We need a surge arrester for 24 kV switchgear that plugs into the back of a bolted T cable connector: a touch-safe rubber T, one per phase. Utilities keep losing cable ends to lightning, and there's no room in the cable box for open arresters. Plan on 6,000 a year at a factory cost under €200. An earth fault can put the full 24 kV on a healthy phase for hours. The gear is good for 125 kV impulses, so hold a 10 kA surge below 100 kV. The network can feed 16 kA for 0.2 s into a failed unit, and the gas mustn't come out sideways at anybody.

The connector's rear socket takes a cone 56 mm at the root and 46 mm at the tip over 90 mm, the last 6 mm bare metal, with a shoulder 70 mm across and 10.5 mm long behind it. Its M16 stud needs 29 mm of thread. Our back end must accept the insulating plug that came out: same taper, M16 female thread, with a cap gripping a collar 74 mm across and 16 mm long. Earth bars have M10 bolts. Stay within 200 mm behind the connector's rear face (without plug and cap), 420 mm below its axis (without leads) and 125 mm wide. Keep it under 7.5 kg, because one person fits it with hand tools. Somebody will shove the foot rearward, say 150 N. Cable cellars flood, so once plugged it must stand 1 m of water for half an hour. Maintenance wants to measure the arrester's own current, apart from leakage over the housing.

We're rubber moulders with a small turning shop. Our moulds take three side cores at most, and we can't make ceramics.

# The design

**How many blocks, and where they go**

The lasting earth fault sets the voltage. Zinc oxide blocks hold about 0.8 of their rating continuously, so 24 kV needs at least a 30 kV arrester. I buy blocks rated 3 kV, 42 mm across and 24 mm high, and use eleven. Ten would hold 0.8 × 30 = 24 kV with nothing spare, and the worst of them, at 1.2 times its share, would see 2.9 kV against the 2.4 kV it holds continuously. At about 2.9 times rating, eleven blocks leave roughly 96 kV at 10 kA. Twelve would leave about 104 kV and miss the 100 kV limit.

Eleven blocks and two contact discs make a stack 264.6 mm long. Laid rearward along the connector's axis, the stack alone would overrun the 200 mm allowed, so it hangs in the leg. Bigger blocks would take more surge energy, but 60 mm blocks would double the 2.01 kg of ceramic and take the unit past 7.5 kg.

**Keeping the field in solid rubber**

Touch safety calls for an earthed skin. Conductive paint is cheap but scrapes off, so the outer screen is 2.5 mm of moulded conductive EPDM. Silicone would also insulate, but EPDM costs less and tears less easily, and the cost aim settles it.

The bolted joint inside has edges and air gaps. A conductive rubber cage, 54 mm across, encloses it and the tip of the rear plug, so that air lies at one potential. The head is 92 mm across, which leaves 16.5 mm of insulation over the cage. Treated as a coaxial pair, a 125 kV impulse gives 125 / (27 × ln(43.5/27)) = 9.7 kV/mm at the cage. Its rounded rims see more, so the field there has to be computed, and the impulse tested, before release.

The cage runs down as a skirt over the top 42 mm of the stack. Without it, stray capacitance to the screen would load the top blocks more than the rest. I estimate that the worst block takes 1.2 times its share, still to be tested. The upper leg widens to 107 mm, giving 20 to 23.5 mm of rubber over the skirt. Below the skirt it steps down to 90 mm.

The outer screen stops 1.6 mm above the bottom of the stack. From there 29 mm of bare rubber separates it from the steel cap. The screen has its own 4 mm² lead from an ear, and the stack has a 50 mm² braid, so maintenance can measure the two currents apart.

**A joint that a fitter can't get wrong**

A one-piece live conductor would have to turn with the whole T to reach the M16 stud. Instead a loose brass rod is screwed onto the connector first, and the greased cone is pushed over it. The rod is 22 mm hexagon bar, with M16 in front and M12 behind, so it won't fit reversed. A clamping screw then presses the core's flat lug against the rod. At 30 Nm the M12 thread gives about 30 / (0.2 × 0.012) = 12.5 kN, or 148 MPa over 84.3 mm² before torsion and about 190 MPa with it. Soft C360 yields near 125 MPa, so half-hard bar must be specified. A conical washer keeps that force. The screw's rear end is the M16 stud for the plug.

An aluminium tube lines the cone. The rod stands 0.5 mm out of it, so the rod alone takes the clamping force. The tube is stock pipe, 33.7 × 3.2 mm, and the brass parts are tinned rather than silvered, both for cost.

**Pressing the stack, and letting it fail**

The blocks need steady pressure as the stack settles. A coil spring for this load would take far more height than disc springs. Two nested pairs of 22.5 mm disc springs, each pressed 0.35 mm, give about 3.6 kN, or 2.6 MPa on the blocks. Current must not cross the springs' narrow edges, so a folded copper strap carries it round them through two bends of 23 × 0.8 mm, 37 mm² together.

Glass and epoxy wound round the stack hold it pressed, keyed into a groove in each electrode. A closed tube would be simpler, but it would hold the gas of a failed block until it burst. So the shell has six lines of windows, 5 mm wide, between hoops. A siliconised film keeps resin off the blocks and out of the 0.5 mm gap that lets the pressure plate move. At the foot, six ducts rise past the lower ends of the windows. About 4 mm of rubber parts them from the film, against about 24 mm straight out through the leg, so the gas should break downward and leave through holes in the cap.

**Making and building it**

At 6,000 a year, moulds pay for all the rubber. Both screens are injected round steel cores and stripped off. The insulation is injected over the inserts, through a boss on top of the outer screen. The mould needs side cores only at front, rear and foot, which is our limit. Lug, electrodes, plate and spacer are turned from bar; rod and screw from hexagon. Cap, strap and discs are stamped. Blocks, springs, fasteners and crimp lugs are bought.

The lug is screwed tight into the upper electrode first. The strap goes round the springs, and the plate's pin centres both. Lower electrode, spring pack, disc, blocks, disc, spacer and upper end are stacked and pressed. The spacer is picked from 1 to 9 mm to absorb block tolerance. Film and shell are wound on, with the windows set from the lug's flat blade so that they face the ducts. The inner screen is pushed on, the core goes up into the outer screen, the tube goes in from the front, and the insulation is injected. A conductive rubber button is cemented over the gate. Stud, cap and leads follow. Rod, washers and clamping screw go on at site.

**Check against the brief**

- *Lasting 24 kV:* not yet met. The worst of the eleven blocks would see about 1.2 × 24 / 11 = 2.6 kV, or rather more as a longer stack shares less evenly, against the 2.4 kV that a common 3 kV block holds continuously. So they must be of a 3 kV grade proven by ageing at 2.8 kV; whether a maker has one in this size is still to be asked.
- *Below 100 kV at 10 kA:* about 96 kV estimated; to be tested. The hardier grade may leave more, so its maker must guarantee under 100 / 11 = 9.09 kV a block.
- *16 kA for 0.2 s, gas not sideways:* not yet proven. Where the gas breaks out is still to be tested, and is the largest risk. Just above the cap only about 5 mm of rubber lies outside the ducts, and the top block is over 220 mm above them. If gas bursts out sideways, the cap must be taller or the ducts longer. A 35 mm² braid would reach about 340 °C, though crimped copper is usually held to about 250 °C. At 50 mm² the braid sees 16,000² × 0.2 / 50² = 20,500 A²s/mm⁴ and reaches about 145 °C, and its lugs have necks of 50 mm² to match. Stud and thin nut are of tinned brass, which conducts about ten times better than stainless steel. On its own the stud would still heat by over 300 °C, so the thin nut and cap beside it must share the current, which the same test has to show.
- *Interfaces:* met. The rubber follows the 56 to 46 mm taper for 84 of the 90 mm. The last 6 mm is the bare tube and rod, 33.7 mm across, and the shoulder is 70 × 10.5 mm. The rod has 32 mm of M16 thread. The rear socket is 1.5 mm under the plug's diameter for grip, the collar is 74 × 16 mm, and both free lugs take M10.
- *Size:* met. It reaches 177.5 mm behind the connector's face, 401 mm below the axis to the end of the stud, and is 107 mm wide, against 200, 420 and 125 mm.
- *Mass:* about 7.1 kg against 7.5 kg; the rubber's density decides it, so a first unit must be weighed.
- *150 N on the foot:* I size for 200 N. If the rubber carried nothing, the lug's blade would see 200 × 362 / 517 = 140 MPa, which also calls for half-hard brass, and the clamped face would tip only at 12.5 kN × 11 mm = 138 Nm, against 75 Nm. The lug's base stays seated on the core only if its stud is tightened beyond 200 × 343 / 16 = 4.3 kN, so it is screwed in at 20 Nm, which gives about 20 / (0.2 × 0.012) = 8.3 kN. The shell bends too, so the whole unit is to be pull-tested. A sideways push would try to turn the lug on the rod, where friction and the rubber cone must hold it.
- *Hand tools:* met, with spanners, hexagon keys and a deep socket on an extension, since the clamping screw's head sits 90 mm inside the rear socket.
- *Flooding:* to be tested. It rests on rubber interference at both tapers and on the bond at the foot.
- *Separate current measurement:* met by the bare band and two leads, with a clamp meter round the braid. Unbolting the braid in service would make the foot live.
- *Touch safety:* the earthed screen covers the live length once the unit is coupled and plugged; to be proved by test.
- *6,000 a year:* not yet shown. It means 24 a day over 250 days, so curing and winding times must be worked out to set the number of moulds and winders.
- *€200:* not costed; block prices and labour times are needed first. EPDM, stock pipe and hexagon, and tin plating serve it.

A failed unit is replaced whole, since the core is moulded in.

The model that follows asks for blocks of the hardier grade, which are still to be found. Please don't release it until a maker can supply them and every test named above is passed.

design.py (build123d, millimetres) builds the pieces and their assembly, and ends with product, the parts list, where each made piece names the folder of its shop programs. Its other words: bodies: what moves as one, the first standing still; joins: how the copies of a body hold; cables: drawn only; order: each copy with the way it comes from, and how far; stands: false if it is held, hung or bolted down; mounted: what a wall, door or bench holds; along: threaded on before the wire is fixed; part_of: the larger machine; in_place: wound, tied or threaded where it sits; yearly: how many are made in a year; spec: the ratings, loads, sizes and flows of such a product; tools: tool points with their payload; harnesses: wires and cables with their ends, holds and runs, cut to length.

FILE: design.py
"""Screened T-shaped rear surge arrester for a 24 kV separable connector, rated 33 kV and 10 kA."""
from functools import cache
from math import cos, radians, sin, tan

from build123d import *

# The moulded body and the core have their origin where the axes of head (X) and leg (Z) meet.

SYSTEM_KV = 24

# Front cone and rear socket: EN 50181 type C
CONE_TIP_D, CONE_ROOT_D, CONE_L = 46, 56, 90
SHOULDER_D, SHOULDER_L = 70, 10.5
BARE_TIP_L = 6  # the metal tip lies within the cone's 90
SOCKET_GRIP = 1.5  # the socket is this much smaller than the plug

# Outer screen
HEAD_D, HEAD_FRONT, HEAD_REAR, FRONT_EDGE_R, REAR_EDGE_R = 92, -60, 91, 3, 4.5
COLLAR_D, COLLAR_L = 74, 16
UPPER_LEG_D, LOWER_LEG_D, LEG_APEX_D, BLEND_R = 107, 90, 91, 3
HIP_Z, STEP_TOP_Z, STEP_BOTTOM_Z, SCREEN_END_Z = -50, -141, -156, -332
SCREEN_T = 2.5
EAR_X, EAR_Z, EAR_R, EAR_FLANK, EAR_HOLE_D, EAR_ROOT_R = 53.5, -207.5, 6.5, 35, 5.3, 1.2
EAR_T = 8
BOSS_D, BOSS_H, BOSS_FOOT_R, BUTTON_D, BUTTON_T = 20, 6.5, 2, 28, 3.5
GATE_D, NOZZLE_L, CEMENT_T = 10, 3, 0.1  # the insulation's nozzle enters the boss, and leaves the button's seat

# Foot and bottom cap
BAND_END_Z, FOOT_TOP_Z, CAP_Z = -343.5, -348, -373
CAP_D, CAP_H, CAP_T, CAP_R = 81, 12, 0.8, 1.6
BEAD_H, BEAD_W = 0.6, 6  # a bead on the foot, drawn free, that grips inside the cap
STUD_D, STUD_PITCH, STUD_L, STUD_OUT, STUD_HOLE_D = 10, 1.5, 45, 28, 10.5
STUD_KEY, STUD_KEY_L = 5, 6  # a hexagon key holds the stud while its nuts are turned

# Live joint
TUBE_D, TUBE_BORE = 33.7, 27.3  # stock pipe, 33.7 x 3.2
TUBE_LEAD = 1.5  # guides it over the rod
ROD_PROUD = 0.5  # the rod stands out of the tube, and takes the whole clamping force
BOLT_D, BOLT_PITCH, HEX_AF = 16, 2, 22  # M16 of interface C
CLAMP_D, CLAMP_PITCH = 12, 1.75  # between screw and rod, so that neither goes in reversed
ROD_FRONT_THREAD_L, ROD_REAR_THREAD_L = 32, 26
SCREW_FRONT_L, SCREW_SHANK_L, SCREW_HEX_L, SCREW_REAR_L = 38, 9, 6, 25
LUG_D, LUG_T, LUG_HOLE_D, LUG_BASE_H, LUG_BEVEL, LUG_ROOT_R = 32, 10, 13.5, 9, 7, 2
LUG_STUD_D, LUG_STUD_PITCH, LUG_STUD_L = 12, 1.75, 23.5
RELIEF_W = 4  # thread reliefs
CAGE_D, CAGE_L, CAGE_ROOM_D, CAGE_NECK_D = 54, 60, 36, 44  # inner screen
SKIRT_T, SKIRT_LAP = 4, 42  # the skirt laps the stack, and grades it: the worst block takes 1.2 times its share
CAGE_GRIP = 1  # drawn free; it stretches over tube, lug and shell, so that no insulation reaches the contacts

# Core
BLOCK_D, BLOCK_H, BLOCKS = 42, 24, 11  # 3 kV a block, with metallised faces
DISC_D, DISC_T = 41, 0.3
SPACER_H = 5  # picked from 1 to 9 in steps of 0.25, to bring each pressed core to length
CORE_TOP_Z, UPPER_ELECTRODE_H = -30, 34
KEY_D, KEY_FROM, KEY_TO = 37, 6, 16  # groove for the shell, from each end of the core
UPPER_THREAD_L, LOWER_THREAD_L = 26.5, 19
FILM_T, FILM_LAP = 0.1, 12  # the film runs past each end of the stack, onto the electrodes
SHELL_D = 47
VENTS, VENT_ROWS, VENT_W, HOOP_W = 6, 3, 5, 8  # open windows along the whole stack, between hoops
DUCT_D, DUCT_END_D, DUCT_CIRCLE_D, DUCT_L = 10, 9, 59, 50  # lead a failed stack's gas from the windows down through the cap
PLATE_T, PLATE_SPIGOT_D, PLATE_SPIGOT_H, PLATE_PIN_D, PLATE_PIN_H, PLATE_GAP = 3, 38, 3, 11, 5.5, 0.5
SPRING_D, SPRING_BORE, SPRING_T, SPRING_H = 22.5, 11.2, 1.25, 1.4  # DIN 2093 A22.5, 1.75 high when free; two nested pairs give 3.6 kN
SHUNT_W, SHUNT_T, SHUNT_GAP, SHUNT_HOLE_D = 23, 0.8, 1, 11.5  # 37 mm2 in its two bends
SPRING_ROOM_D = 38.2
CHAMFER, EDGE_BREAK, DRILL_POINT = 0.8, 0.3, 140

# Bought fasteners: thread or bore, across, fitted height
THIN_NUT, NUT, WASHER, LOCK_WASHER = (10, 16, 5), (10, 16, 8.4), (10.5, 20, 2), (10.2, 16, 2.5)
EAR_NUT, EAR_WASHER, EAR_SCREW_L = (5, 8, 4.7), (5.3, 12, 1), 20
EAR_NUT_COLLAR = (5, 7.5, 1.5)  # holds the nylon ring
EAR_SCREW_HEAD_D, EAR_SCREW_HEAD_H, EAR_SCREW_KEY = 9.5, 2.75, 3
CLAMP_WASHER, CONICAL_WASHER, CONICAL_WASHER_T = (13, 32, 2.5), (13, 29, 3.5), 3

# Ring lugs, crimped flat: hole, ring, eye to barrel, eye to end, barrel width, barrel height, barrel wall, ring thickness
BRAID_RING_T, LEAD_RING_T = 3.8, 1
BRAID_LUG = (10.5, 22, 18, 35, 17, 8, BRAID_RING_T / 2, BRAID_RING_T)  # its neck has the braid's 50 mm2
LEAD_LUG = (10.5, 18, 20, 28, 7, 3, LEAD_RING_T, LEAD_RING_T)
EAR_LUG = (5.3, 10, 8, 15, 7, 3, LEAD_RING_T, LEAD_RING_T)
BRAID_END, BRAID_END_TILT = (94, 22.5, -442.5), 5  # the lug stays within the rear collar's reach
LEAD_END, LEAD_END_TILT, EAR_LUG_TILT = (65, 42.5, -184), 24, 15

# Where the folded leads are tied
BRAID_HANK, BRAID_HANK_TILT, LEAD_HANK = (79, 25, -335), 11, (43, 38, -226)
BRAID_T = 5
BRAID_TIE, LEAD_TIE = (29, 26, 1.8), (10, 16, 2.5)  # wide, deep, thick

AXIS_HEIGHT = BRAID_LUG[1] / 2 - BRAID_END[2]
TAPER = (CONE_ROOT_D - CONE_TIP_D) / CONE_L
CONE_ROOT_X = HEAD_FRONT - SHOULDER_L
TIP_X = CONE_ROOT_X - CONE_L
TUBE_X = TIP_X + ROD_PROUD
MOUTH_X = HEAD_REAR + COLLAR_L
SOCKET_FLOOR_X = MOUTH_X - CONE_L
ROD_L = -LUG_T / 2 - TIP_X
TUBE_L = ROD_L - ROD_PROUD
BOSS_TOP_Z = HEAD_D / 2 + BOSS_H
GATE_Z = HEAD_D / 2 - SCREEN_T
FOOT_D = CAP_D - 2 * CAP_T
BEAD_Z = CAP_Z + (CAP_H + CAP_T + CAP_R) / 2
CORE_BOTTOM_Z = CAP_Z + CAP_T
CORE_L = CORE_TOP_Z - CORE_BOTTOM_Z
STACK_H = BLOCKS * BLOCK_H + 2 * DISC_T
STACK_TOP_Z = CORE_TOP_Z - UPPER_ELECTRODE_H - SPACER_H
STACK_BOTTOM_Z = STACK_TOP_Z - STACK_H
VENT_PITCH = (STACK_H + HOOP_W) / VENT_ROWS
VENT_ANGLE = 180 / VENTS  # astride the braid
LOWER_ELECTRODE_H = STACK_BOTTOM_Z - PLATE_T - PLATE_GAP - CORE_BOTTOM_Z
PACK_H = 2 * (SPRING_H + SPRING_T)
SHUNT_H = PACK_H + 2 * SHUNT_T
SPRING_ROOM_H = SHUNT_H + PLATE_SPIGOT_H - PLATE_GAP

UP = (Align.CENTER, Align.CENTER, Align.MIN)
DOWN = (Align.CENTER, Align.CENTER, Align.MAX)


def turned(outline, axis=Axis.Z):
    """A solid of revolution from corners (x, z) or (x, z, fillet radius)."""
    with BuildPart() as body:
        with BuildSketch(Plane.XZ) as section:
            with BuildLine():
                Polyline([corner[:2] for corner in outline], close=True)
            make_face()
            for x, z, radius in (corner for corner in outline if len(corner) == 3):
                fillet(section.vertices().sort_by_distance((x, z))[0], radius)
        revolve(axis=axis)
    return body.part


def socket_r(x):
    """Radius of the rear socket at x."""
    return (CONE_ROOT_D - SOCKET_GRIP - TAPER * (MOUTH_X - x)) / 2


def barrel(inset):
    """The solid head with its rear collar."""
    head, collar, front, rear = HEAD_D / 2 - inset, COLLAR_D / 2 - inset, HEAD_FRONT + inset, HEAD_REAR - inset
    return turned([(front, 0), (front, head, FRONT_EDGE_R - inset), (rear, head, REAR_EDGE_R - inset),
                   (rear, collar, 0.5 + inset), (MOUTH_X, collar), (MOUTH_X, 0)], Axis.X)


@cache
def tee(inset):
    """The solid T, from the outside of the screen (inset 0) or from its inside."""
    upper, lower = UPPER_LEG_D / 2 - inset, LOWER_LEG_D / 2 - inset
    with BuildPart() as body:
        add(barrel(inset))
        add(turned([(0, 0), (LEG_APEX_D / 2 - inset, 0), (upper, HIP_Z), (upper, STEP_TOP_Z, 5),
                    (lower, STEP_BOTTOM_Z, 5), (lower, SCREEN_END_Z), (0, SCREEN_END_Z)]))
        fillet(body.edges().filter_by(GeomType.BSPLINE), BLEND_R)
    return body.part


def jacket():
    """The solid outside of the outer screen, with two earthing ears and the injection boss."""
    flank = radians(EAR_FLANK)
    tip_x, tip_z, root_x = EAR_X + EAR_R * sin(flank), EAR_R * cos(flank), LOWER_LEG_D / 2 - SCREEN_T / 2
    root_z = tip_z + (tip_x - root_x) * tan(flank)
    with BuildPart() as screen:
        with BuildSketch(Plane.XZ.shift_origin((0, 0, EAR_Z))):
            with BuildLine():
                Polyline((tip_x, tip_z), (root_x, root_z), (root_x, -root_z), (tip_x, -tip_z))
                ThreePointArc((tip_x, -tip_z), (EAR_X + EAR_R, 0), (tip_x, tip_z))
            make_face()
            with Locations((EAR_X, 0)):
                Circle(EAR_HOLE_D / 2, mode=Mode.SUBTRACT)
        extrude(amount=EAR_T / 2, both=True)
        mirror(about=Plane.YZ)
        add(tee(0))
        Cylinder(BOSS_D / 2, BOSS_TOP_Z, align=UP)
        fillet(screen.edges().filter_by(GeomType.BSPLINE).filter_by_position(Axis.Z, GATE_Z, BOSS_TOP_Z), BOSS_FOOT_R)
        upright = screen.edges().filter_by(Axis.Z).group_by(Axis.Y)
        fillet(upright[0] + upright[-1], EAR_ROOT_R)
    return screen.part


def make_outer_screen():
    """Conductive EPDM, earthed through an ear, so that the arrester is safe to touch."""
    with BuildPart() as screen:
        add(jacket())
        add(tee(SCREEN_T), mode=Mode.SUBTRACT)
        Cylinder(GATE_D / 2, BOSS_TOP_Z, align=UP, mode=Mode.SUBTRACT)
        with Locations(Plane.YZ.offset(HEAD_FRONT)):
            Cylinder(SHOULDER_D / 2, SCREEN_T, align=UP, mode=Mode.SUBTRACT)
    return screen.part


def cage():
    """The outside of the inner screen, with its rims rounded against the field; the hem also leads the core in."""
    end, skirt, bore, hem_z = CAGE_L / 2, SHELL_D / 2 + SKIRT_T, (SHELL_D - CAGE_GRIP) / 2, STACK_TOP_Z - SKIRT_LAP
    with BuildPart() as body:
        add(turned([(-end, 0), (-end, CAGE_D / 2, 6), (end, CAGE_D / 2, 3), (end, 0)], Axis.X))
        add(turned([(0, 0), (CAGE_NECK_D / 2, 0), (skirt, CORE_TOP_Z, 10), (skirt, hem_z, SKIRT_T / 2), (bore, hem_z, SKIRT_T / 2),
                    (bore, CORE_TOP_Z - CHAMFER), (bore - CHAMFER, CORE_TOP_Z), (0, CORE_TOP_Z)]))
    return body.part


def lug_body(d):
    """The top lug's round base and flat blade."""
    with BuildPart() as body:
        add(turned([(0, CORE_TOP_Z), (d / 2, CORE_TOP_Z), (d / 2, d / 2 - LUG_BEVEL), (d / 2 - LUG_BEVEL, d / 2), (0, d / 2)]))
        with BuildSketch(Plane.XZ.shift_origin((0, 0, CORE_TOP_Z + LUG_BASE_H + d))), GridLocations(d + LUG_T, 0, 2, 1):
            RectangleRounded(d, 2 * d, LUG_ROOT_R)
        extrude(amount=d, both=True, mode=Mode.SUBTRACT)
    return body.part


def socket():
    """The room for the front connector's insulating plug."""
    return turned([(SOCKET_FLOOR_X, 0), (SOCKET_FLOOR_X, socket_r(SOCKET_FLOOR_X)),
                   (MOUTH_X, socket_r(MOUTH_X)), (MOUTH_X, 0)], Axis.X)


def make_inner_screen():
    """Conductive EPDM cage. It lies tight on tube, lug and core; a mandrel fills the room behind the eye during injection."""
    with BuildPart() as screen:
        add(cage())
        add([socket(), lug_body(LUG_D - CAGE_GRIP)], mode=Mode.SUBTRACT)
        with Locations(Plane.YZ.offset(-LUG_T / 2)):
            Cylinder((TUBE_D - CAGE_GRIP) / 2, CAGE_L, align=DOWN, mode=Mode.SUBTRACT)
        with Locations(Plane.YZ.offset(LUG_T / 2)):
            Cylinder(CAGE_ROOM_D / 2, CAGE_L, align=UP, mode=Mode.SUBTRACT)
    return screen.part


def make_insulation():
    """Insulating EPDM between the screens; it forms the cone, most of the socket and the bare foot."""
    nose_x, nose_r = TIP_X + BARE_TIP_L, (CONE_TIP_D + TAPER * BARE_TIP_L) / 2
    duct = turned([(0, 0), (DUCT_D / 2, 0), (DUCT_END_D / 2, DUCT_L, 3), (0, DUCT_L)])
    with BuildPart() as rubber:
        add(tee(SCREEN_T))
        add(turned([(nose_x, 0), (nose_x, nose_r, 1), (CONE_ROOT_X, CONE_ROOT_D / 2, 1),
                    (CONE_ROOT_X, SHOULDER_D / 2, 1), (0, SHOULDER_D / 2), (0, 0)], Axis.X))
        add(turned([(0, SCREEN_END_Z), (LOWER_LEG_D / 2, SCREEN_END_Z), (LOWER_LEG_D / 2, BAND_END_Z, 1.5),
                    (FOOT_D / 2, FOOT_TOP_Z, 1.5), (FOOT_D / 2, BEAD_Z + BEAD_W / 2), (FOOT_D / 2 + BEAD_H, BEAD_Z, 2),
                    (FOOT_D / 2, BEAD_Z - BEAD_W / 2), (FOOT_D / 2, CORE_BOTTOM_Z, CAP_R), (0, CORE_BOTTOM_Z)]))
        Cylinder(GATE_D / 2, BOSS_TOP_Z - NOZZLE_L, align=UP)  # the sprue stays, bonded in the boss
        add([cage(), socket()], mode=Mode.SUBTRACT)
        with Locations(Plane.YZ.offset(TUBE_X)):
            Cylinder(TUBE_D / 2, TUBE_L, align=UP, mode=Mode.SUBTRACT)
        add(make_core_shell(), mode=Mode.SUBTRACT)
        with Locations((0, 0, CORE_TOP_Z)):
            Cylinder(BLOCK_D / 2, CORE_L, align=DOWN, mode=Mode.SUBTRACT)
            Cylinder(BLOCK_D / 2 + FILM_T, CORE_L - KEY_FROM, align=DOWN, mode=Mode.SUBTRACT)
        with Locations((0, 0, CORE_BOTTOM_Z)), PolarLocations(DUCT_CIRCLE_D / 2, VENTS, VENT_ANGLE):
            add(duct, mode=Mode.SUBTRACT)  # a thin wall keeps the core sealed until the gas bursts it
    return rubber.part


def make_gate_button():
    """Closes the screen over the sprue, deep in the earthed boss where there is no field."""
    stem_r, stem_z = GATE_D / 2 - CEMENT_T, CEMENT_T - NOZZLE_L
    return turned([(0, stem_z), (stem_r, stem_z), (stem_r, 0), (BUTTON_D / 2, 0, 1.5), (BUTTON_D / 2, BUTTON_T, 1.5), (0, BUTTON_T)])


def make_contact_tube():
    """A smooth liner, primed and bonded in the cone; the inner screen keeps it at the lug's potential."""
    with BuildPart() as tube:
        Cylinder(TUBE_D / 2, TUBE_L, align=UP)
        chamfer(tube.edges().filter_by(GeomType.CIRCLE), CHAMFER)
        Hole(TUBE_BORE / 2)
        chamfer(tube.edges().group_by(Axis.Z)[0].sort_by(SortBy.RADIUS)[0], TUBE_LEAD)
    return tube.part


def drill_depth(pitch, thread_l):
    return thread_l + 2 * pitch


def root_d(d, pitch):
    return d - 1.4 * pitch


def hexagon_corner(flats):
    """The size across the corners, and the depth of their 30 degree bevel."""
    across = flats / cos(radians(30))
    return across, (across - flats) / 2 * tan(radians(30))


def hexagon(flats, height):
    across, bevel = hexagon_corner(flats)
    with BuildPart() as bar:
        with BuildSketch():
            RegularPolygon(across / 2, 6)
        extrude(amount=height)
        add(turned([(0, 0), (flats / 2, 0), (across / 2, bevel), (across / 2, height - bevel), (flats / 2, height),
                    (0, height)]), mode=Mode.INTERSECT)
    return bar.part


def tapped_hole(d, pitch, length):
    """A blind thread down from z = 0, with the tap drill's run-out and point."""
    core, depth = (d - pitch) / 2, drill_depth(pitch, length)
    return turned([(0, 0), (d / 2, 0), (d / 2, -length), (core, -length), (core, -depth),
                   (0, -depth - core / tan(radians(DRILL_POINT / 2)))])


def threaded_end(d, pitch, length):
    """A thread up from a shoulder at z = 0, with its relief and lead."""
    root = root_d(d, pitch) / 2
    return turned([(0, 0), (root, 0), (root, RELIEF_W), (d / 2, RELIEF_W), (d / 2, length - d / 2 + root),
                   (root, length), (0, length)])


def make_contact_rod():
    """Screws onto the front connector's M16 stud, and takes the clamping screw."""
    with BuildPart() as rod:
        add(hexagon(HEX_AF, ROD_L))
        with Locations(-Plane.XY):
            add(tapped_hole(BOLT_D, BOLT_PITCH, ROD_FRONT_THREAD_L), mode=Mode.SUBTRACT)
        with Locations((0, 0, ROD_L)):
            add(tapped_hole(CLAMP_D, CLAMP_PITCH, ROD_REAR_THREAD_L), mode=Mode.SUBTRACT)
    return rod.part


def make_clamping_screw():
    """Clamps the top lug to the rod at 30 Nm (12.5 kN). Its plain shank centres the washers; its rear stud takes the plug."""
    with BuildPart() as screw:
        Cylinder(CLAMP_D / 2, SCREW_FRONT_L, align=DOWN)
        chamfer(screw.edges().sort_by(Axis.Z)[0], (CLAMP_D - root_d(CLAMP_D, CLAMP_PITCH)) / 2)
        add(hexagon(HEX_AF, SCREW_HEX_L))
        with Locations((0, 0, SCREW_HEX_L)):
            add(threaded_end(BOLT_D, BOLT_PITCH, SCREW_REAR_L))
    return screw.part


def make_top_lug():
    """A flat eye on a round base that screws into the upper electrode."""
    with BuildPart() as lug:
        add(lug_body(LUG_D))
        with Locations(Plane.YZ):
            Hole(LUG_HOLE_D / 2)
        with Locations(-Plane.XY.offset(CORE_TOP_Z)):
            add(threaded_end(LUG_STUD_D, LUG_STUD_PITCH, LUG_STUD_L))
    return lug.part


def electrode(height, d, pitch, thread_l):
    """An end of the core: its tapped outer face at z = 0, the stack above it."""
    with BuildPart() as end:
        Cylinder(BLOCK_D / 2, height, align=UP)
        with Locations((0, 0, KEY_FROM)):
            add(make_washer(KEY_D, BLOCK_D, KEY_TO - KEY_FROM), mode=Mode.SUBTRACT)
        with Locations(-Plane.XY):
            add(tapped_hole(d, pitch, thread_l), mode=Mode.SUBTRACT)
    return end.part


def make_upper_electrode():
    return electrode(UPPER_ELECTRODE_H, LUG_STUD_D, LUG_STUD_PITCH, UPPER_THREAD_L)


def make_lower_electrode():
    with BuildPart() as end:
        add(electrode(LOWER_ELECTRODE_H, STUD_D, STUD_PITCH, LOWER_THREAD_L))
        with Locations((0, 0, LOWER_ELECTRODE_H)):
            Hole(SPRING_ROOM_D / 2, SPRING_ROOM_H)
    return end.part


def make_pressure_plate():
    """Spreads the springs' force over the lowest block; its pin centres springs and shunt."""
    with BuildPart() as plate:
        Cylinder(BLOCK_D / 2, PLATE_T, align=UP)
        Cylinder(PLATE_SPIGOT_D / 2, PLATE_SPIGOT_H, align=DOWN)
        Cylinder(PLATE_PIN_D / 2, PLATE_SPIGOT_H + PLATE_PIN_H, align=DOWN)
    return plate.part


def make_shunt_strap():
    """Soft copper folded round the springs, which press it on plate and electrode; it carries the current past them."""
    with BuildPart() as strap:
        with BuildSketch(Plane.XZ), Locations((0, SHUNT_H / 2)):
            SlotCenterToCenter(SHUNT_W, SHUNT_H)
            SlotCenterToCenter(SHUNT_W, PACK_H, mode=Mode.SUBTRACT)
            Rectangle(SHUNT_GAP, SHUNT_H, align=(Align.CENTER, Align.MIN), mode=Mode.SUBTRACT)
        extrude(amount=SHUNT_W / 2, both=True)
        with Locations((0, 0, SHUNT_H)):
            Hole(SHUNT_HOLE_D / 2, SHUNT_H / 2)
    return strap.part


def make_disc(d, height):
    with BuildPart() as disc:
        Cylinder(d / 2, height, align=UP)
    return disc.part


def make_slip_film():
    """Polyester film, siliconised inside. It keeps resin out of the joints and the plate's gap, so the stack follows its springs."""
    return Pos(0, 0, STACK_BOTTOM_Z - FILM_LAP) * make_washer(BLOCK_D, BLOCK_D + 2 * FILM_T, STACK_H + 2 * FILM_LAP)


def vent_windows():
    """The rooms that the winding leaves open."""
    with BuildPart() as windows:
        with BuildSketch(*[Rot(0, 0, VENT_ANGLE + 360 * k / VENTS) * Plane.YZ.offset(SHELL_D / 2).location for k in range(VENTS)]):
            with Locations((0, STACK_TOP_Z - STACK_H / 2)), GridLocations(0, VENT_PITCH, 1, VENT_ROWS):
                SlotOverall(VENT_PITCH - HOOP_W, VENT_W, rotation=90)
        extrude(amount=-VENT_W)
        Hole(BLOCK_D / 2 + FILM_T, -CORE_BOTTOM_Z)
    return windows.part


@cache
def make_core_shell():
    """Six lengthwise bands of glass and epoxy, bound by hoops and keyed into both electrodes; a failed block vents between them."""
    with BuildPart() as shell:
        with Locations((0, 0, CORE_BOTTOM_Z + KEY_FROM)):  # below it the rubber bonds to the electrode and seals the core
            add(make_washer(BLOCK_D, SHELL_D, CORE_L - KEY_FROM))
        chamfer(shell.edges().group_by(Axis.Z)[-1].sort_by(SortBy.RADIUS)[-1], CHAMFER)
        with Locations((0, 0, CORE_BOTTOM_Z + KEY_FROM), (0, 0, CORE_TOP_Z - KEY_TO)):
            add(make_washer(KEY_D, BLOCK_D, KEY_TO - KEY_FROM))
        add([make_slip_film(), vent_windows()], mode=Mode.SUBTRACT)
    return shell.part


def make_bottom_cap():
    outer, inner, hole = CAP_D / 2, CAP_D / 2 - CAP_T, STUD_HOLE_D / 2
    with BuildPart() as cap:
        add(turned([(hole, 0), (outer, 0, CAP_R + CAP_T), (outer, CAP_H), (inner, CAP_H), (inner, CAP_T, CAP_R), (hole, CAP_T)]))
        with PolarLocations(DUCT_CIRCLE_D / 2, VENTS, VENT_ANGLE):
            Hole(DUCT_D / 2)
    return cap.part


def make_washer(bore, d, height):
    with BuildPart() as washer:
        Cylinder(d / 2, height, align=UP)
        Hole(bore / 2)
    return washer.part


def make_lock_washer(bore, d, height):
    with BuildPart() as washer:
        add(make_washer(bore, d, height))
        with Locations((0, d / 2, 0)):
            Box(1, d, height, align=UP, mode=Mode.SUBTRACT)
    return washer.part


def make_disc_spring(bore, d, height, thickness):
    """As fitted: its rim bears at z = 0 and its bore at the height, each on a narrow land."""
    rise, land = height - thickness, 0.5
    return turned([(bore / 2, rise), (d / 2 - land, 0), (d / 2, 0), (d / 2, thickness), (bore / 2 + land, height), (bore / 2, height)])


def make_nut(d, flats, height):
    with BuildPart() as nut:
        add(hexagon(flats, height))
        Hole(d / 2)
    return nut.part


def make_ear_nut():
    with BuildPart() as nut:
        add(make_nut(*EAR_NUT))
        with Locations((0, 0, EAR_NUT[2])):
            add(make_washer(*EAR_NUT_COLLAR))
    return nut.part


def make_earth_stud():
    with BuildPart() as stud:
        Cylinder(STUD_D / 2, STUD_L, align=DOWN)
        chamfer(stud.edges().filter_by(GeomType.CIRCLE), CHAMFER)
        with BuildSketch():
            RegularPolygon(STUD_KEY / 2, 6, major_radius=False)
        extrude(amount=-STUD_KEY_L, mode=Mode.SUBTRACT)
    return stud.part


def make_ear_screw():
    shank, head, high = EAR_NUT[0] / 2, EAR_SCREW_HEAD_D / 2, EAR_SCREW_HEAD_H
    with BuildPart() as screw:
        add(turned([(0, -EAR_SCREW_L), (shank, -EAR_SCREW_L), (shank, 0), (head, 0), (head, high, high - 0.4), (0, high)]))
        with BuildSketch(Plane.XY.offset(high)):
            RegularPolygon(EAR_SCREW_KEY / 2, 6, major_radius=False)
        extrude(amount=-2, mode=Mode.SUBTRACT)
    return screw.part


def make_ring_lug(hole, ring, neck_l, length, width, height, wall, thickness):
    """The ring lies on z = 0, and the barrel points along +X."""
    neck = width / 2 - wall
    with BuildPart() as lug:
        with BuildSketch():
            Circle(ring / 2)
            Polygon((ring / 5, -0.45 * ring), (neck_l, -neck), (neck_l, neck), (ring / 5, 0.45 * ring), align=None)
            Circle(hole / 2, mode=Mode.SUBTRACT)
        extrude(amount=thickness)
        with BuildSketch(Plane.YZ.offset(neck_l)), Locations((0, height / 2)):
            RectangleRounded(width, height, wall)
            Rectangle(width - 2 * wall, height - 2 * wall, mode=Mode.SUBTRACT)
        extrude(amount=length - neck_l)
        with Locations((neck_l + thickness / 2, 0, 0)):
            Box(thickness, 2 * neck, height, align=UP)
    return lug.part


# Places in the product
BODY = Pos(0, 0, AXIS_HEIGHT)
REARWARD, BACKWARD, OVER = Rot(0, 90, 0), Rot(-90, 0, 0), Rot(180, 0, 0)
SHUNT_Z = CORE_BOTTOM_Z + LOWER_ELECTRODE_H - SPRING_ROOM_H
PACK = BODY * Pos(0, 0, SHUNT_Z + SHUNT_H / 2)
EARTH_LUG_Z = CAP_Z - THIN_NUT[2]
CLAMP_X = LUG_T / 2 + CLAMP_WASHER[2]
EAR = BODY * Pos(EAR_X, 0, EAR_Z) * BACKWARD
STUD_LUG_AT = BODY * Pos(0, 0, EARTH_LUG_Z) * OVER
BRAID_END_AT = BODY * Pos(BRAID_END) * Rot(90, 0, 90 + BRAID_END_TILT) * Pos(0, 0, -BRAID_LUG[5] / 2)
EAR_LUG_AT = EAR * Pos(0, 0, EAR_T / 2) * Rot(0, 0, 90 + EAR_LUG_TILT)
LEAD_END_AT = BODY * Pos(LEAD_END) * BACKWARD * Rot(0, 0, 90 + LEAD_END_TILT) * Pos(0, 0, -LEAD_LUG[5] / 2)
BRAID_TIE_AT = BODY * Pos(BRAID_HANK) * Rot(0, -BRAID_HANK_TILT, 0)
LEAD_TIE_AT = BODY * Pos(LEAD_HANK) * Rot(0, LEAD_END_TILT, 0)

if __name__ == "__main__":
    block, disc = make_disc(BLOCK_D, BLOCK_H), make_disc(DISC_D, DISC_T)
    spring = make_disc_spring(SPRING_BORE, SPRING_D, SPRING_H, SPRING_T)
    ear_washer, braid_lug = make_washer(*EAR_WASHER), make_ring_lug(*BRAID_LUG)
    assembly = Compound(children=[
        BODY * make_outer_screen(),  # Outer screen-1
        BODY * make_insulation(),  # Insulation-1
        BODY * make_inner_screen(),  # Inner screen-1
        BODY * Pos(0, 0, BOSS_TOP_Z) * make_gate_button(),  # Gate button-1
        BODY * Pos(TUBE_X, 0, 0) * REARWARD * make_contact_tube(),  # Contact tube-1
        BODY * Pos(TIP_X, 0, 0) * REARWARD * make_contact_rod(),  # Contact rod-1
        BODY * make_top_lug(),  # Top lug-1
        BODY * Pos(LUG_T / 2, 0, 0) * REARWARD * make_washer(*CLAMP_WASHER),  # Clamp washer-1
        BODY * Pos(CLAMP_X, 0, 0) * REARWARD * make_disc_spring(*CONICAL_WASHER, CONICAL_WASHER_T),  # Conical washer-1
        BODY * Pos(CLAMP_X + CONICAL_WASHER[2], 0, 0) * REARWARD * make_clamping_screw(),  # Clamping screw-1
        BODY * make_core_shell(),  # Core shell-1
        BODY * make_slip_film(),  # Slip film-1
        BODY * Pos(0, 0, CORE_TOP_Z) * OVER * make_upper_electrode(),  # Upper electrode-1
        BODY * Pos(0, 0, STACK_TOP_Z) * make_disc(BLOCK_D, SPACER_H),  # Spacer-1
        *[BODY * Pos(0, 0, z) * disc for z in (STACK_BOTTOM_Z, STACK_TOP_Z - DISC_T)],  # Contact disc
        *[BODY * Pos(0, 0, STACK_BOTTOM_Z + DISC_T + k * BLOCK_H) * block for k in range(BLOCKS)],  # Varistor block
        BODY * Pos(0, 0, STACK_BOTTOM_Z - PLATE_T) * make_pressure_plate(),  # Pressure plate-1
        *[PACK * Rot(turn, 0, 0) * Pos(0, 0, z - PACK_H / 2) * spring for turn in (0, 180) for z in (0, SPRING_T)],  # Disc spring
        BODY * Pos(0, 0, SHUNT_Z) * make_shunt_strap(),  # Shunt strap-1
        BODY * Pos(0, 0, CORE_BOTTOM_Z) * make_lower_electrode(),  # Lower electrode-1
        BODY * Pos(0, 0, CAP_Z) * make_bottom_cap(),  # Bottom cap-1
        BODY * Pos(0, 0, CAP_Z - STUD_OUT) * OVER * make_earth_stud(),  # Earth stud-1
        BODY * Pos(0, 0, CAP_Z) * OVER * make_nut(*THIN_NUT),  # Thin nut-1
        STUD_LUG_AT * braid_lug,  # Braid lug-1
        STUD_LUG_AT * Pos(0, 0, BRAID_RING_T) * make_washer(*WASHER),  # Stud washer-1
        STUD_LUG_AT * Pos(0, 0, BRAID_RING_T + WASHER[2]) * make_lock_washer(*LOCK_WASHER),  # Lock washer-1
        STUD_LUG_AT * Pos(0, 0, BRAID_RING_T + WASHER[2] + LOCK_WASHER[2]) * make_nut(*NUT),  # Earth nut-1
        BRAID_END_AT * braid_lug,  # Braid lug-2
        EAR * OVER * Pos(0, 0, EAR_T / 2 + EAR_WASHER[2]) * make_ear_screw(),  # Ear screw-1
        EAR * OVER * Pos(0, 0, EAR_T / 2) * ear_washer,  # Ear washer-1
        EAR_LUG_AT * make_ring_lug(*EAR_LUG),  # Ear lug-1
        EAR * Pos(0, 0, EAR_T / 2 + LEAD_RING_T) * ear_washer,  # Ear washer-2
        EAR * Pos(0, 0, EAR_T / 2 + LEAD_RING_T + EAR_WASHER[2]) * make_ear_nut(),  # Ear nut-1
        LEAD_END_AT * make_ring_lug(*LEAD_LUG),  # Lead lug-1
    ])


def lug_end(copy, stud, place, lug):
    """Where a lead leaves the barrel that it is crimped in."""
    mouth = Plane(place * Pos(lug[3], 0, lug[5] / 2))
    return {"on": copy, "drawn": copy, "by": f"ring {stud}", "at": mouth.origin, "out": mouth.x_dir, "row": mouth.y_dir}


def near(tie, *points):
    """Points of a folded lead, measured from its tie."""
    return [list((tie * Pos(point)).position) for point in points]


def tie_round(tie, wide, deep, d, finish):
    """A tie that goes once round a folded lead, with its tail on the right."""
    band = Plane(tie)
    spots = near(tie, (wide / 2, 0, 0), (0, deep / 2, 0), (-wide / 2, 0, 0), (0, -deep / 2, 0), (wide / 2, 0, 0), (wide / 2 + d, 0, -2))
    ways = [band.y_dir, -band.x_dir, -band.y_dir, band.x_dir, band.y_dir, -band.z_dir]
    return {"d": d, "finish": finish, "through": [["arrester", spot, way] for spot, way in zip(spots, ways)]}


def put(copy, way, travel):
    return {"put": [copy], "from": way, "travel": travel}


ABOVE, BELOW, FRONT, REAR, NEAR, FAR = [0, 0, 1], [0, 0, -1], [-1, 0, 0], [1, 0, 0], [0, -1, 0], [0, 1, 0]
STACK = ["Contact disc-1", *[f"Varistor block-{k + 1}" for k in range(BLOCKS)], "Contact disc-2", "Spacer-1"]
Y1, Y2, Y3, Y4 = (BRAID_T * (k - 1.5) for k in range(4))  # the braid's four layers in its tie
SPREAD = Plane(BRAID_TIE_AT * Pos(-8, Y1, -22.3) * Rot(0, 28, 0))  # the bunched braid lies flat from here on
BRAID_FOLDS = [(-4.5, Y1, -15.6), (-2.3, Y1, -9.8), (-0.8, Y1, -3.8), (0, Y1, 2.5),  # in through the tie
               (0, Y1, 87.5), (0, 28.8, 87.5), (0, 28.8, 57.5), (0, Y4, 17.5), (0, Y4, 2.5), (1.9, Y4, -12.5), (5, Y4, -26.3),  # outer top fold
               (17.5, 35, -78.8), (18.1, Y3, -82.5), (1.9, Y3, -12.5), (0, Y3, 2.5), (0, Y3, 18.8),  # bottom fold
               (0, 23.8, 58.8), (0, 23.8, 82.5), (0, Y2, 82.5), (0, Y2, -31.3)]  # inner top fold, and out to the free lug
LEAD_FOLDS = [(5.5, -32, -2), (4, -18, -6), (0, -4.5, -16), (0, -4.5, 4), (-6, -14, 32), (-6, 0, 32), (0, 0, 4),
              (0, 0, -30), (0, 14, -30), (1, 4.5, -6)]  # round the back of the leg
STAINLESS = {"material": "stainless steel 304", "finish": "stainless steel"}
SPRING_STAINLESS = {"material": "stainless spring steel 301", "finish": "stainless steel"}
TINNED = {"material": "copper ETP", "finish": "tin"}

product = {
    "name": "Screened T-shaped rear surge arrester, 24 kV",
    "yearly": 6000,
    "pieces": {
        # Both screens and the button are of a carbon-loaded, conductive EPDM
        "Outer screen": {"folder": "outer_screen", "material": "rubber EPDM", "finish": "#17171a plastic"},
        "Insulation": {"folder": "insulation", "material": "rubber EPDM", "finish": "#353f52 plastic"},
        "Inner screen": {"folder": "inner_screen", "material": "rubber EPDM", "finish": "black rubber"},
        "Gate button": {"folder": "gate_button", "material": "rubber EPDM", "finish": "#17171a plastic"},
        "Contact tube": {"folder": "contact_tube", "material": "aluminium 6061-T6", "finish": "aluminium"},
        "Contact rod": {"folder": "contact_rod", "material": "brass C360", "finish": "tin", "threads": [
            {"male": False, "d": BOLT_D, "pitch": BOLT_PITCH, "from": [0, 0, 0], "to": [0, 0, ROD_FRONT_THREAD_L]},
            {"male": False, "d": CLAMP_D, "pitch": CLAMP_PITCH, "from": [0, 0, ROD_L], "to": [0, 0, ROD_L - ROD_REAR_THREAD_L]}]},
        "Clamping screw": {"folder": "clamping_screw", "material": "brass C360", "finish": "tin", "threads": [
            {"male": True, "d": CLAMP_D, "pitch": CLAMP_PITCH, "from": [0, 0, -SCREW_SHANK_L], "to": [0, 0, -SCREW_FRONT_L]},
            {"male": True, "d": BOLT_D, "pitch": BOLT_PITCH, "from": [0, 0, SCREW_HEX_L + RELIEF_W],
             "to": [0, 0, SCREW_HEX_L + SCREW_REAR_L]}]},
        "Top lug": {"folder": "top_lug", "material": "brass C360", "finish": "tin", "threads": [
            {"male": True, "d": LUG_STUD_D, "pitch": LUG_STUD_PITCH, "from": [0, 0, CORE_TOP_Z - RELIEF_W],
             "to": [0, 0, CORE_TOP_Z - LUG_STUD_L]}]},
        "Upper electrode": {"folder": "upper_electrode", "material": "aluminium 6061-T6", "finish": "aluminium", "threads": [
            {"male": False, "d": LUG_STUD_D, "pitch": LUG_STUD_PITCH, "from": [0, 0, 0], "to": [0, 0, UPPER_THREAD_L]}]},
        "Lower electrode": {"folder": "lower_electrode", "material": "aluminium 6061-T6", "finish": "aluminium", "threads": [
            {"male": False, "d": STUD_D, "pitch": STUD_PITCH, "from": [0, 0, 0], "to": [0, 0, LOWER_THREAD_L]}]},
        "Pressure plate": {"folder": "pressure_plate", "material": "aluminium 6061-T6", "finish": "aluminium"},
        "Contact disc": {"folder": "contact_disc", **TINNED},  # a soft shim; the disc springs give the pressure
        "Shunt strap": {"folder": "shunt_strap", **TINNED},
        "Spacer": {"folder": "spacer", "material": "aluminium 6061-T6", "finish": "aluminium"},
        "Slip film": {"folder": "slip_film", "material": "insulation winding", "finish": "white plastic"},
        "Core shell": {"folder": "core_shell", "material": "insulation winding", "finish": "#b9b56e plastic"},
        "Bottom cap": {"folder": "bottom_cap", **STAINLESS},
        "Varistor block": {"bought": "zinc oxide varistor block 42 x 24, 3 kV, 10 kA, 0.1 W, proven by ageing at 2.8 kV",
                           "material": "ceramic ZnO varistor", "finish": "dark grey paint", "grams": 183},
        "Disc spring": {"bought": "disc spring DIN 2093 A22.5, 22.5 x 11.2 x 1.25, free height 1.75",
                        "material": "spring steel", "finish": "blackened steel", "grams": 3},
        "Clamp washer": {"bought": "plain washer NF E 25-513 L12, 32 x 13 x 2.5", **STAINLESS, "grams": 13},
        "Conical washer": {"bought": "conical spring washer DIN 6796, 29 x 13 x 3, free height 3.8", **SPRING_STAINLESS, "grams": 12},
        # Stud and thin nut carry the fault current, for which stainless steel conducts too badly
        "Earth stud": {"bought": f"ISO4026 M{STUD_D}x{STUD_L}", "material": "brass C360", "finish": "tin"},
        "Thin nut": {"bought": "ISO4035 M10", "material": "brass C360", "finish": "tin"},
        "Earth nut": {"bought": "ISO4032 M10", **STAINLESS},
        "Stud washer": {"bought": "ISO7089 M10", **STAINLESS},
        "Lock washer": {"bought": "split spring lock washer DIN 7980, size 10", **SPRING_STAINLESS, "grams": 2},
        "Ear screw": {"bought": f"ISO7380 M5x{EAR_SCREW_L}", **STAINLESS},
        "Ear washer": {"bought": "plain washer NF E 25-513, 12 x 5.3 x 1", **STAINLESS, "grams": 1},
        "Ear nut": {"bought": "ISO7040 M5", **STAINLESS},
        "Braid lug": {"bought": "tubular crimp lug 50 mm2, M10", **TINNED, "grams": 28},
        "Lead lug": {"bought": "crimp ring lug 4 mm2, M10", **TINNED, "grams": 4},
        "Ear lug": {"bought": "crimp ring lug 4 mm2, M5", **TINNED, "grams": 2},
    },
    "bodies": {"arrester": []},
    "joins": [*[["Insulation-1", insert, "overmould"]
                for insert in ("Outer screen-1", "Inner screen-1", "Contact tube-1", "Core shell-1", "Lower electrode-1")],
              # The shell's own resin bonds it to the electrodes beyond the film, and its keys carry the preload
              ["Core shell-1", "Upper electrode-1", "glue"], ["Core shell-1", "Lower electrode-1", "glue"],
              ["Gate button-1", "Outer screen-1", "glue"]],  # with a conductive rubber cement
    "order": [
        {"group": "spring pack", "steps": [
            {"put": ["Disc spring-1"]}, *[put(f"Disc spring-{k}", ABOVE, 10) for k in (2, 4, 3)],
            put("Shunt strap-1", NEAR, 30), put("Pressure plate-1", ABOVE, 20)]},
        # The lug seats at any angle, so it is tightened first, and the shell's windows are set from its blade to face the ducts
        {"group": "upper end", "steps": [{"put": ["Upper electrode-1"]}, put("Top lug-1", ABOVE, 30)]},
        {"group": "core", "steps": [
            {"put": ["Lower electrode-1"]},
            *[put(copy, ABOVE, 20) for copy in ("@spring pack", *STACK, "@upper end")],
            {"put": ["Slip film-1"], "in_place": "wound"}, {"put": ["Core shell-1"], "in_place": "wound"},
            put("Inner screen-1", ABOVE, 100)]},
        {"put": ["Outer screen-1"]}, put("@core", BELOW, 384), put("Contact tube-1", FRONT, 80),
        {"put": ["Insulation-1"], "in_place": "poured"},  # injected and vulcanised in a mould
        put("Gate button-1", ABOVE, 20),
        # All four ring lugs come already crimped on their leads
        *[put(copy, BELOW, 50) for copy in ("Earth stud-1", "Bottom cap-1", "Thin nut-1", "Braid lug-1",
                                            "Stud washer-1", "Lock washer-1", "Earth nut-1", "Braid lug-2")],
        *[put(copy, NEAR, 60) for copy in ("Ear washer-1", "Ear screw-1")],
        *[put(copy, FAR, 60) for copy in ("Ear lug-1", "Ear washer-2", "Ear nut-1", "Lead lug-1")],
        # On site the rod is screwed to the front connector first, and the arrester is pushed over it
        put("Contact rod-1", FRONT, 170),
        *[put(copy, REAR, 150) for copy in ("Clamp washer-1", "Conical washer-1", "Clamping screw-1")],
    ],
    "harnesses": [
        {"name": "Earth braid",
         "ends": {"stud": lug_end("Braid lug-1", "M10", STUD_LUG_AT, BRAID_LUG),
                  "bar": lug_end("Braid lug-2", "M10", BRAID_END_AT, BRAID_LUG)},
         "holds": {"spread": {"at": SPREAD.origin, "along": SPREAD.z_dir, "row": SPREAD.x_dir}},
         "runs": [{"via": ["stud", 0, *near(BRAID_TIE_AT, (-33.8, -24, -42.5)), "spread"], "cover": "twisted", "dressed": True},
                  {"via": ["spread", 0, *near(BRAID_TIE_AT, *BRAID_FOLDS), "bar"], "cover": "bonded", "dressed": True}],
         "wires": [["PE", "stud.1", "bar.1", "10 mm2 grey thin-wall", 0.001]] * 5},  # 50 mm2 in all
        {"name": "Screen lead",
         "ends": {"ear": lug_end("Ear lug-1", "M5", EAR_LUG_AT, EAR_LUG), "bar": lug_end("Lead lug-1", "M10", LEAD_END_AT, LEAD_LUG)},
         "runs": [{"via": ["ear", 0, *near(LEAD_TIE_AT, *LEAD_FOLDS), "bar"], "cover": "twisted", "dressed": True}],
         "wires": [["PE", "ear.1", "bar.1", "1 mm2 grey thin-wall", 0.001]] * 4},  # 4 mm2 in all
    ],
    "cables": [tie_round(BRAID_TIE_AT, *BRAID_TIE, "black plastic"), tie_round(LEAD_TIE_AT, *LEAD_TIE, "white plastic")],
    "stands": False, "mounted": ["Insulation-1", "Contact rod-1"], "part_of": "medium-voltage switchgear cable connection",
    "spec": {"mates": [["Insulation-1", "cone C", [CONE_ROOT_X, 0, AXIS_HEIGHT], FRONT],
                       # One socket: the insulation forms its mouth, the inner screen its floor
                       *[[copy, "elbow C", [MOUTH_X, 0, AXIS_HEIGHT], FRONT] for copy in ("Insulation-1", "Inner screen-1")],
                       ["Earth stud-1", "stud M10"], ["Braid lug-2", "lug M10"], ["Lead lug-1", "lug M10"]],
             "swap": {"pull": REAR, "grip": "Outer screen-1", "release": "Clamping screw-1", "live": False, "tools": True},
             "loads": [{"on": "Bottom cap-1", "newtons": 200, "way": REAR}],  # a fitter leans on the foot
             # amps is the leakage, ka a fault of 0.2 s, and ip holds once it is coupled and plugged
             "volts": 1000 * SYSTEM_KV, "amps": 0.001, "hz": 50, "ka": 16, "bil_kv": 125, "watts_lost": 1.1, "cooling": "AN", "ip": 67, "grams": 7100},
}
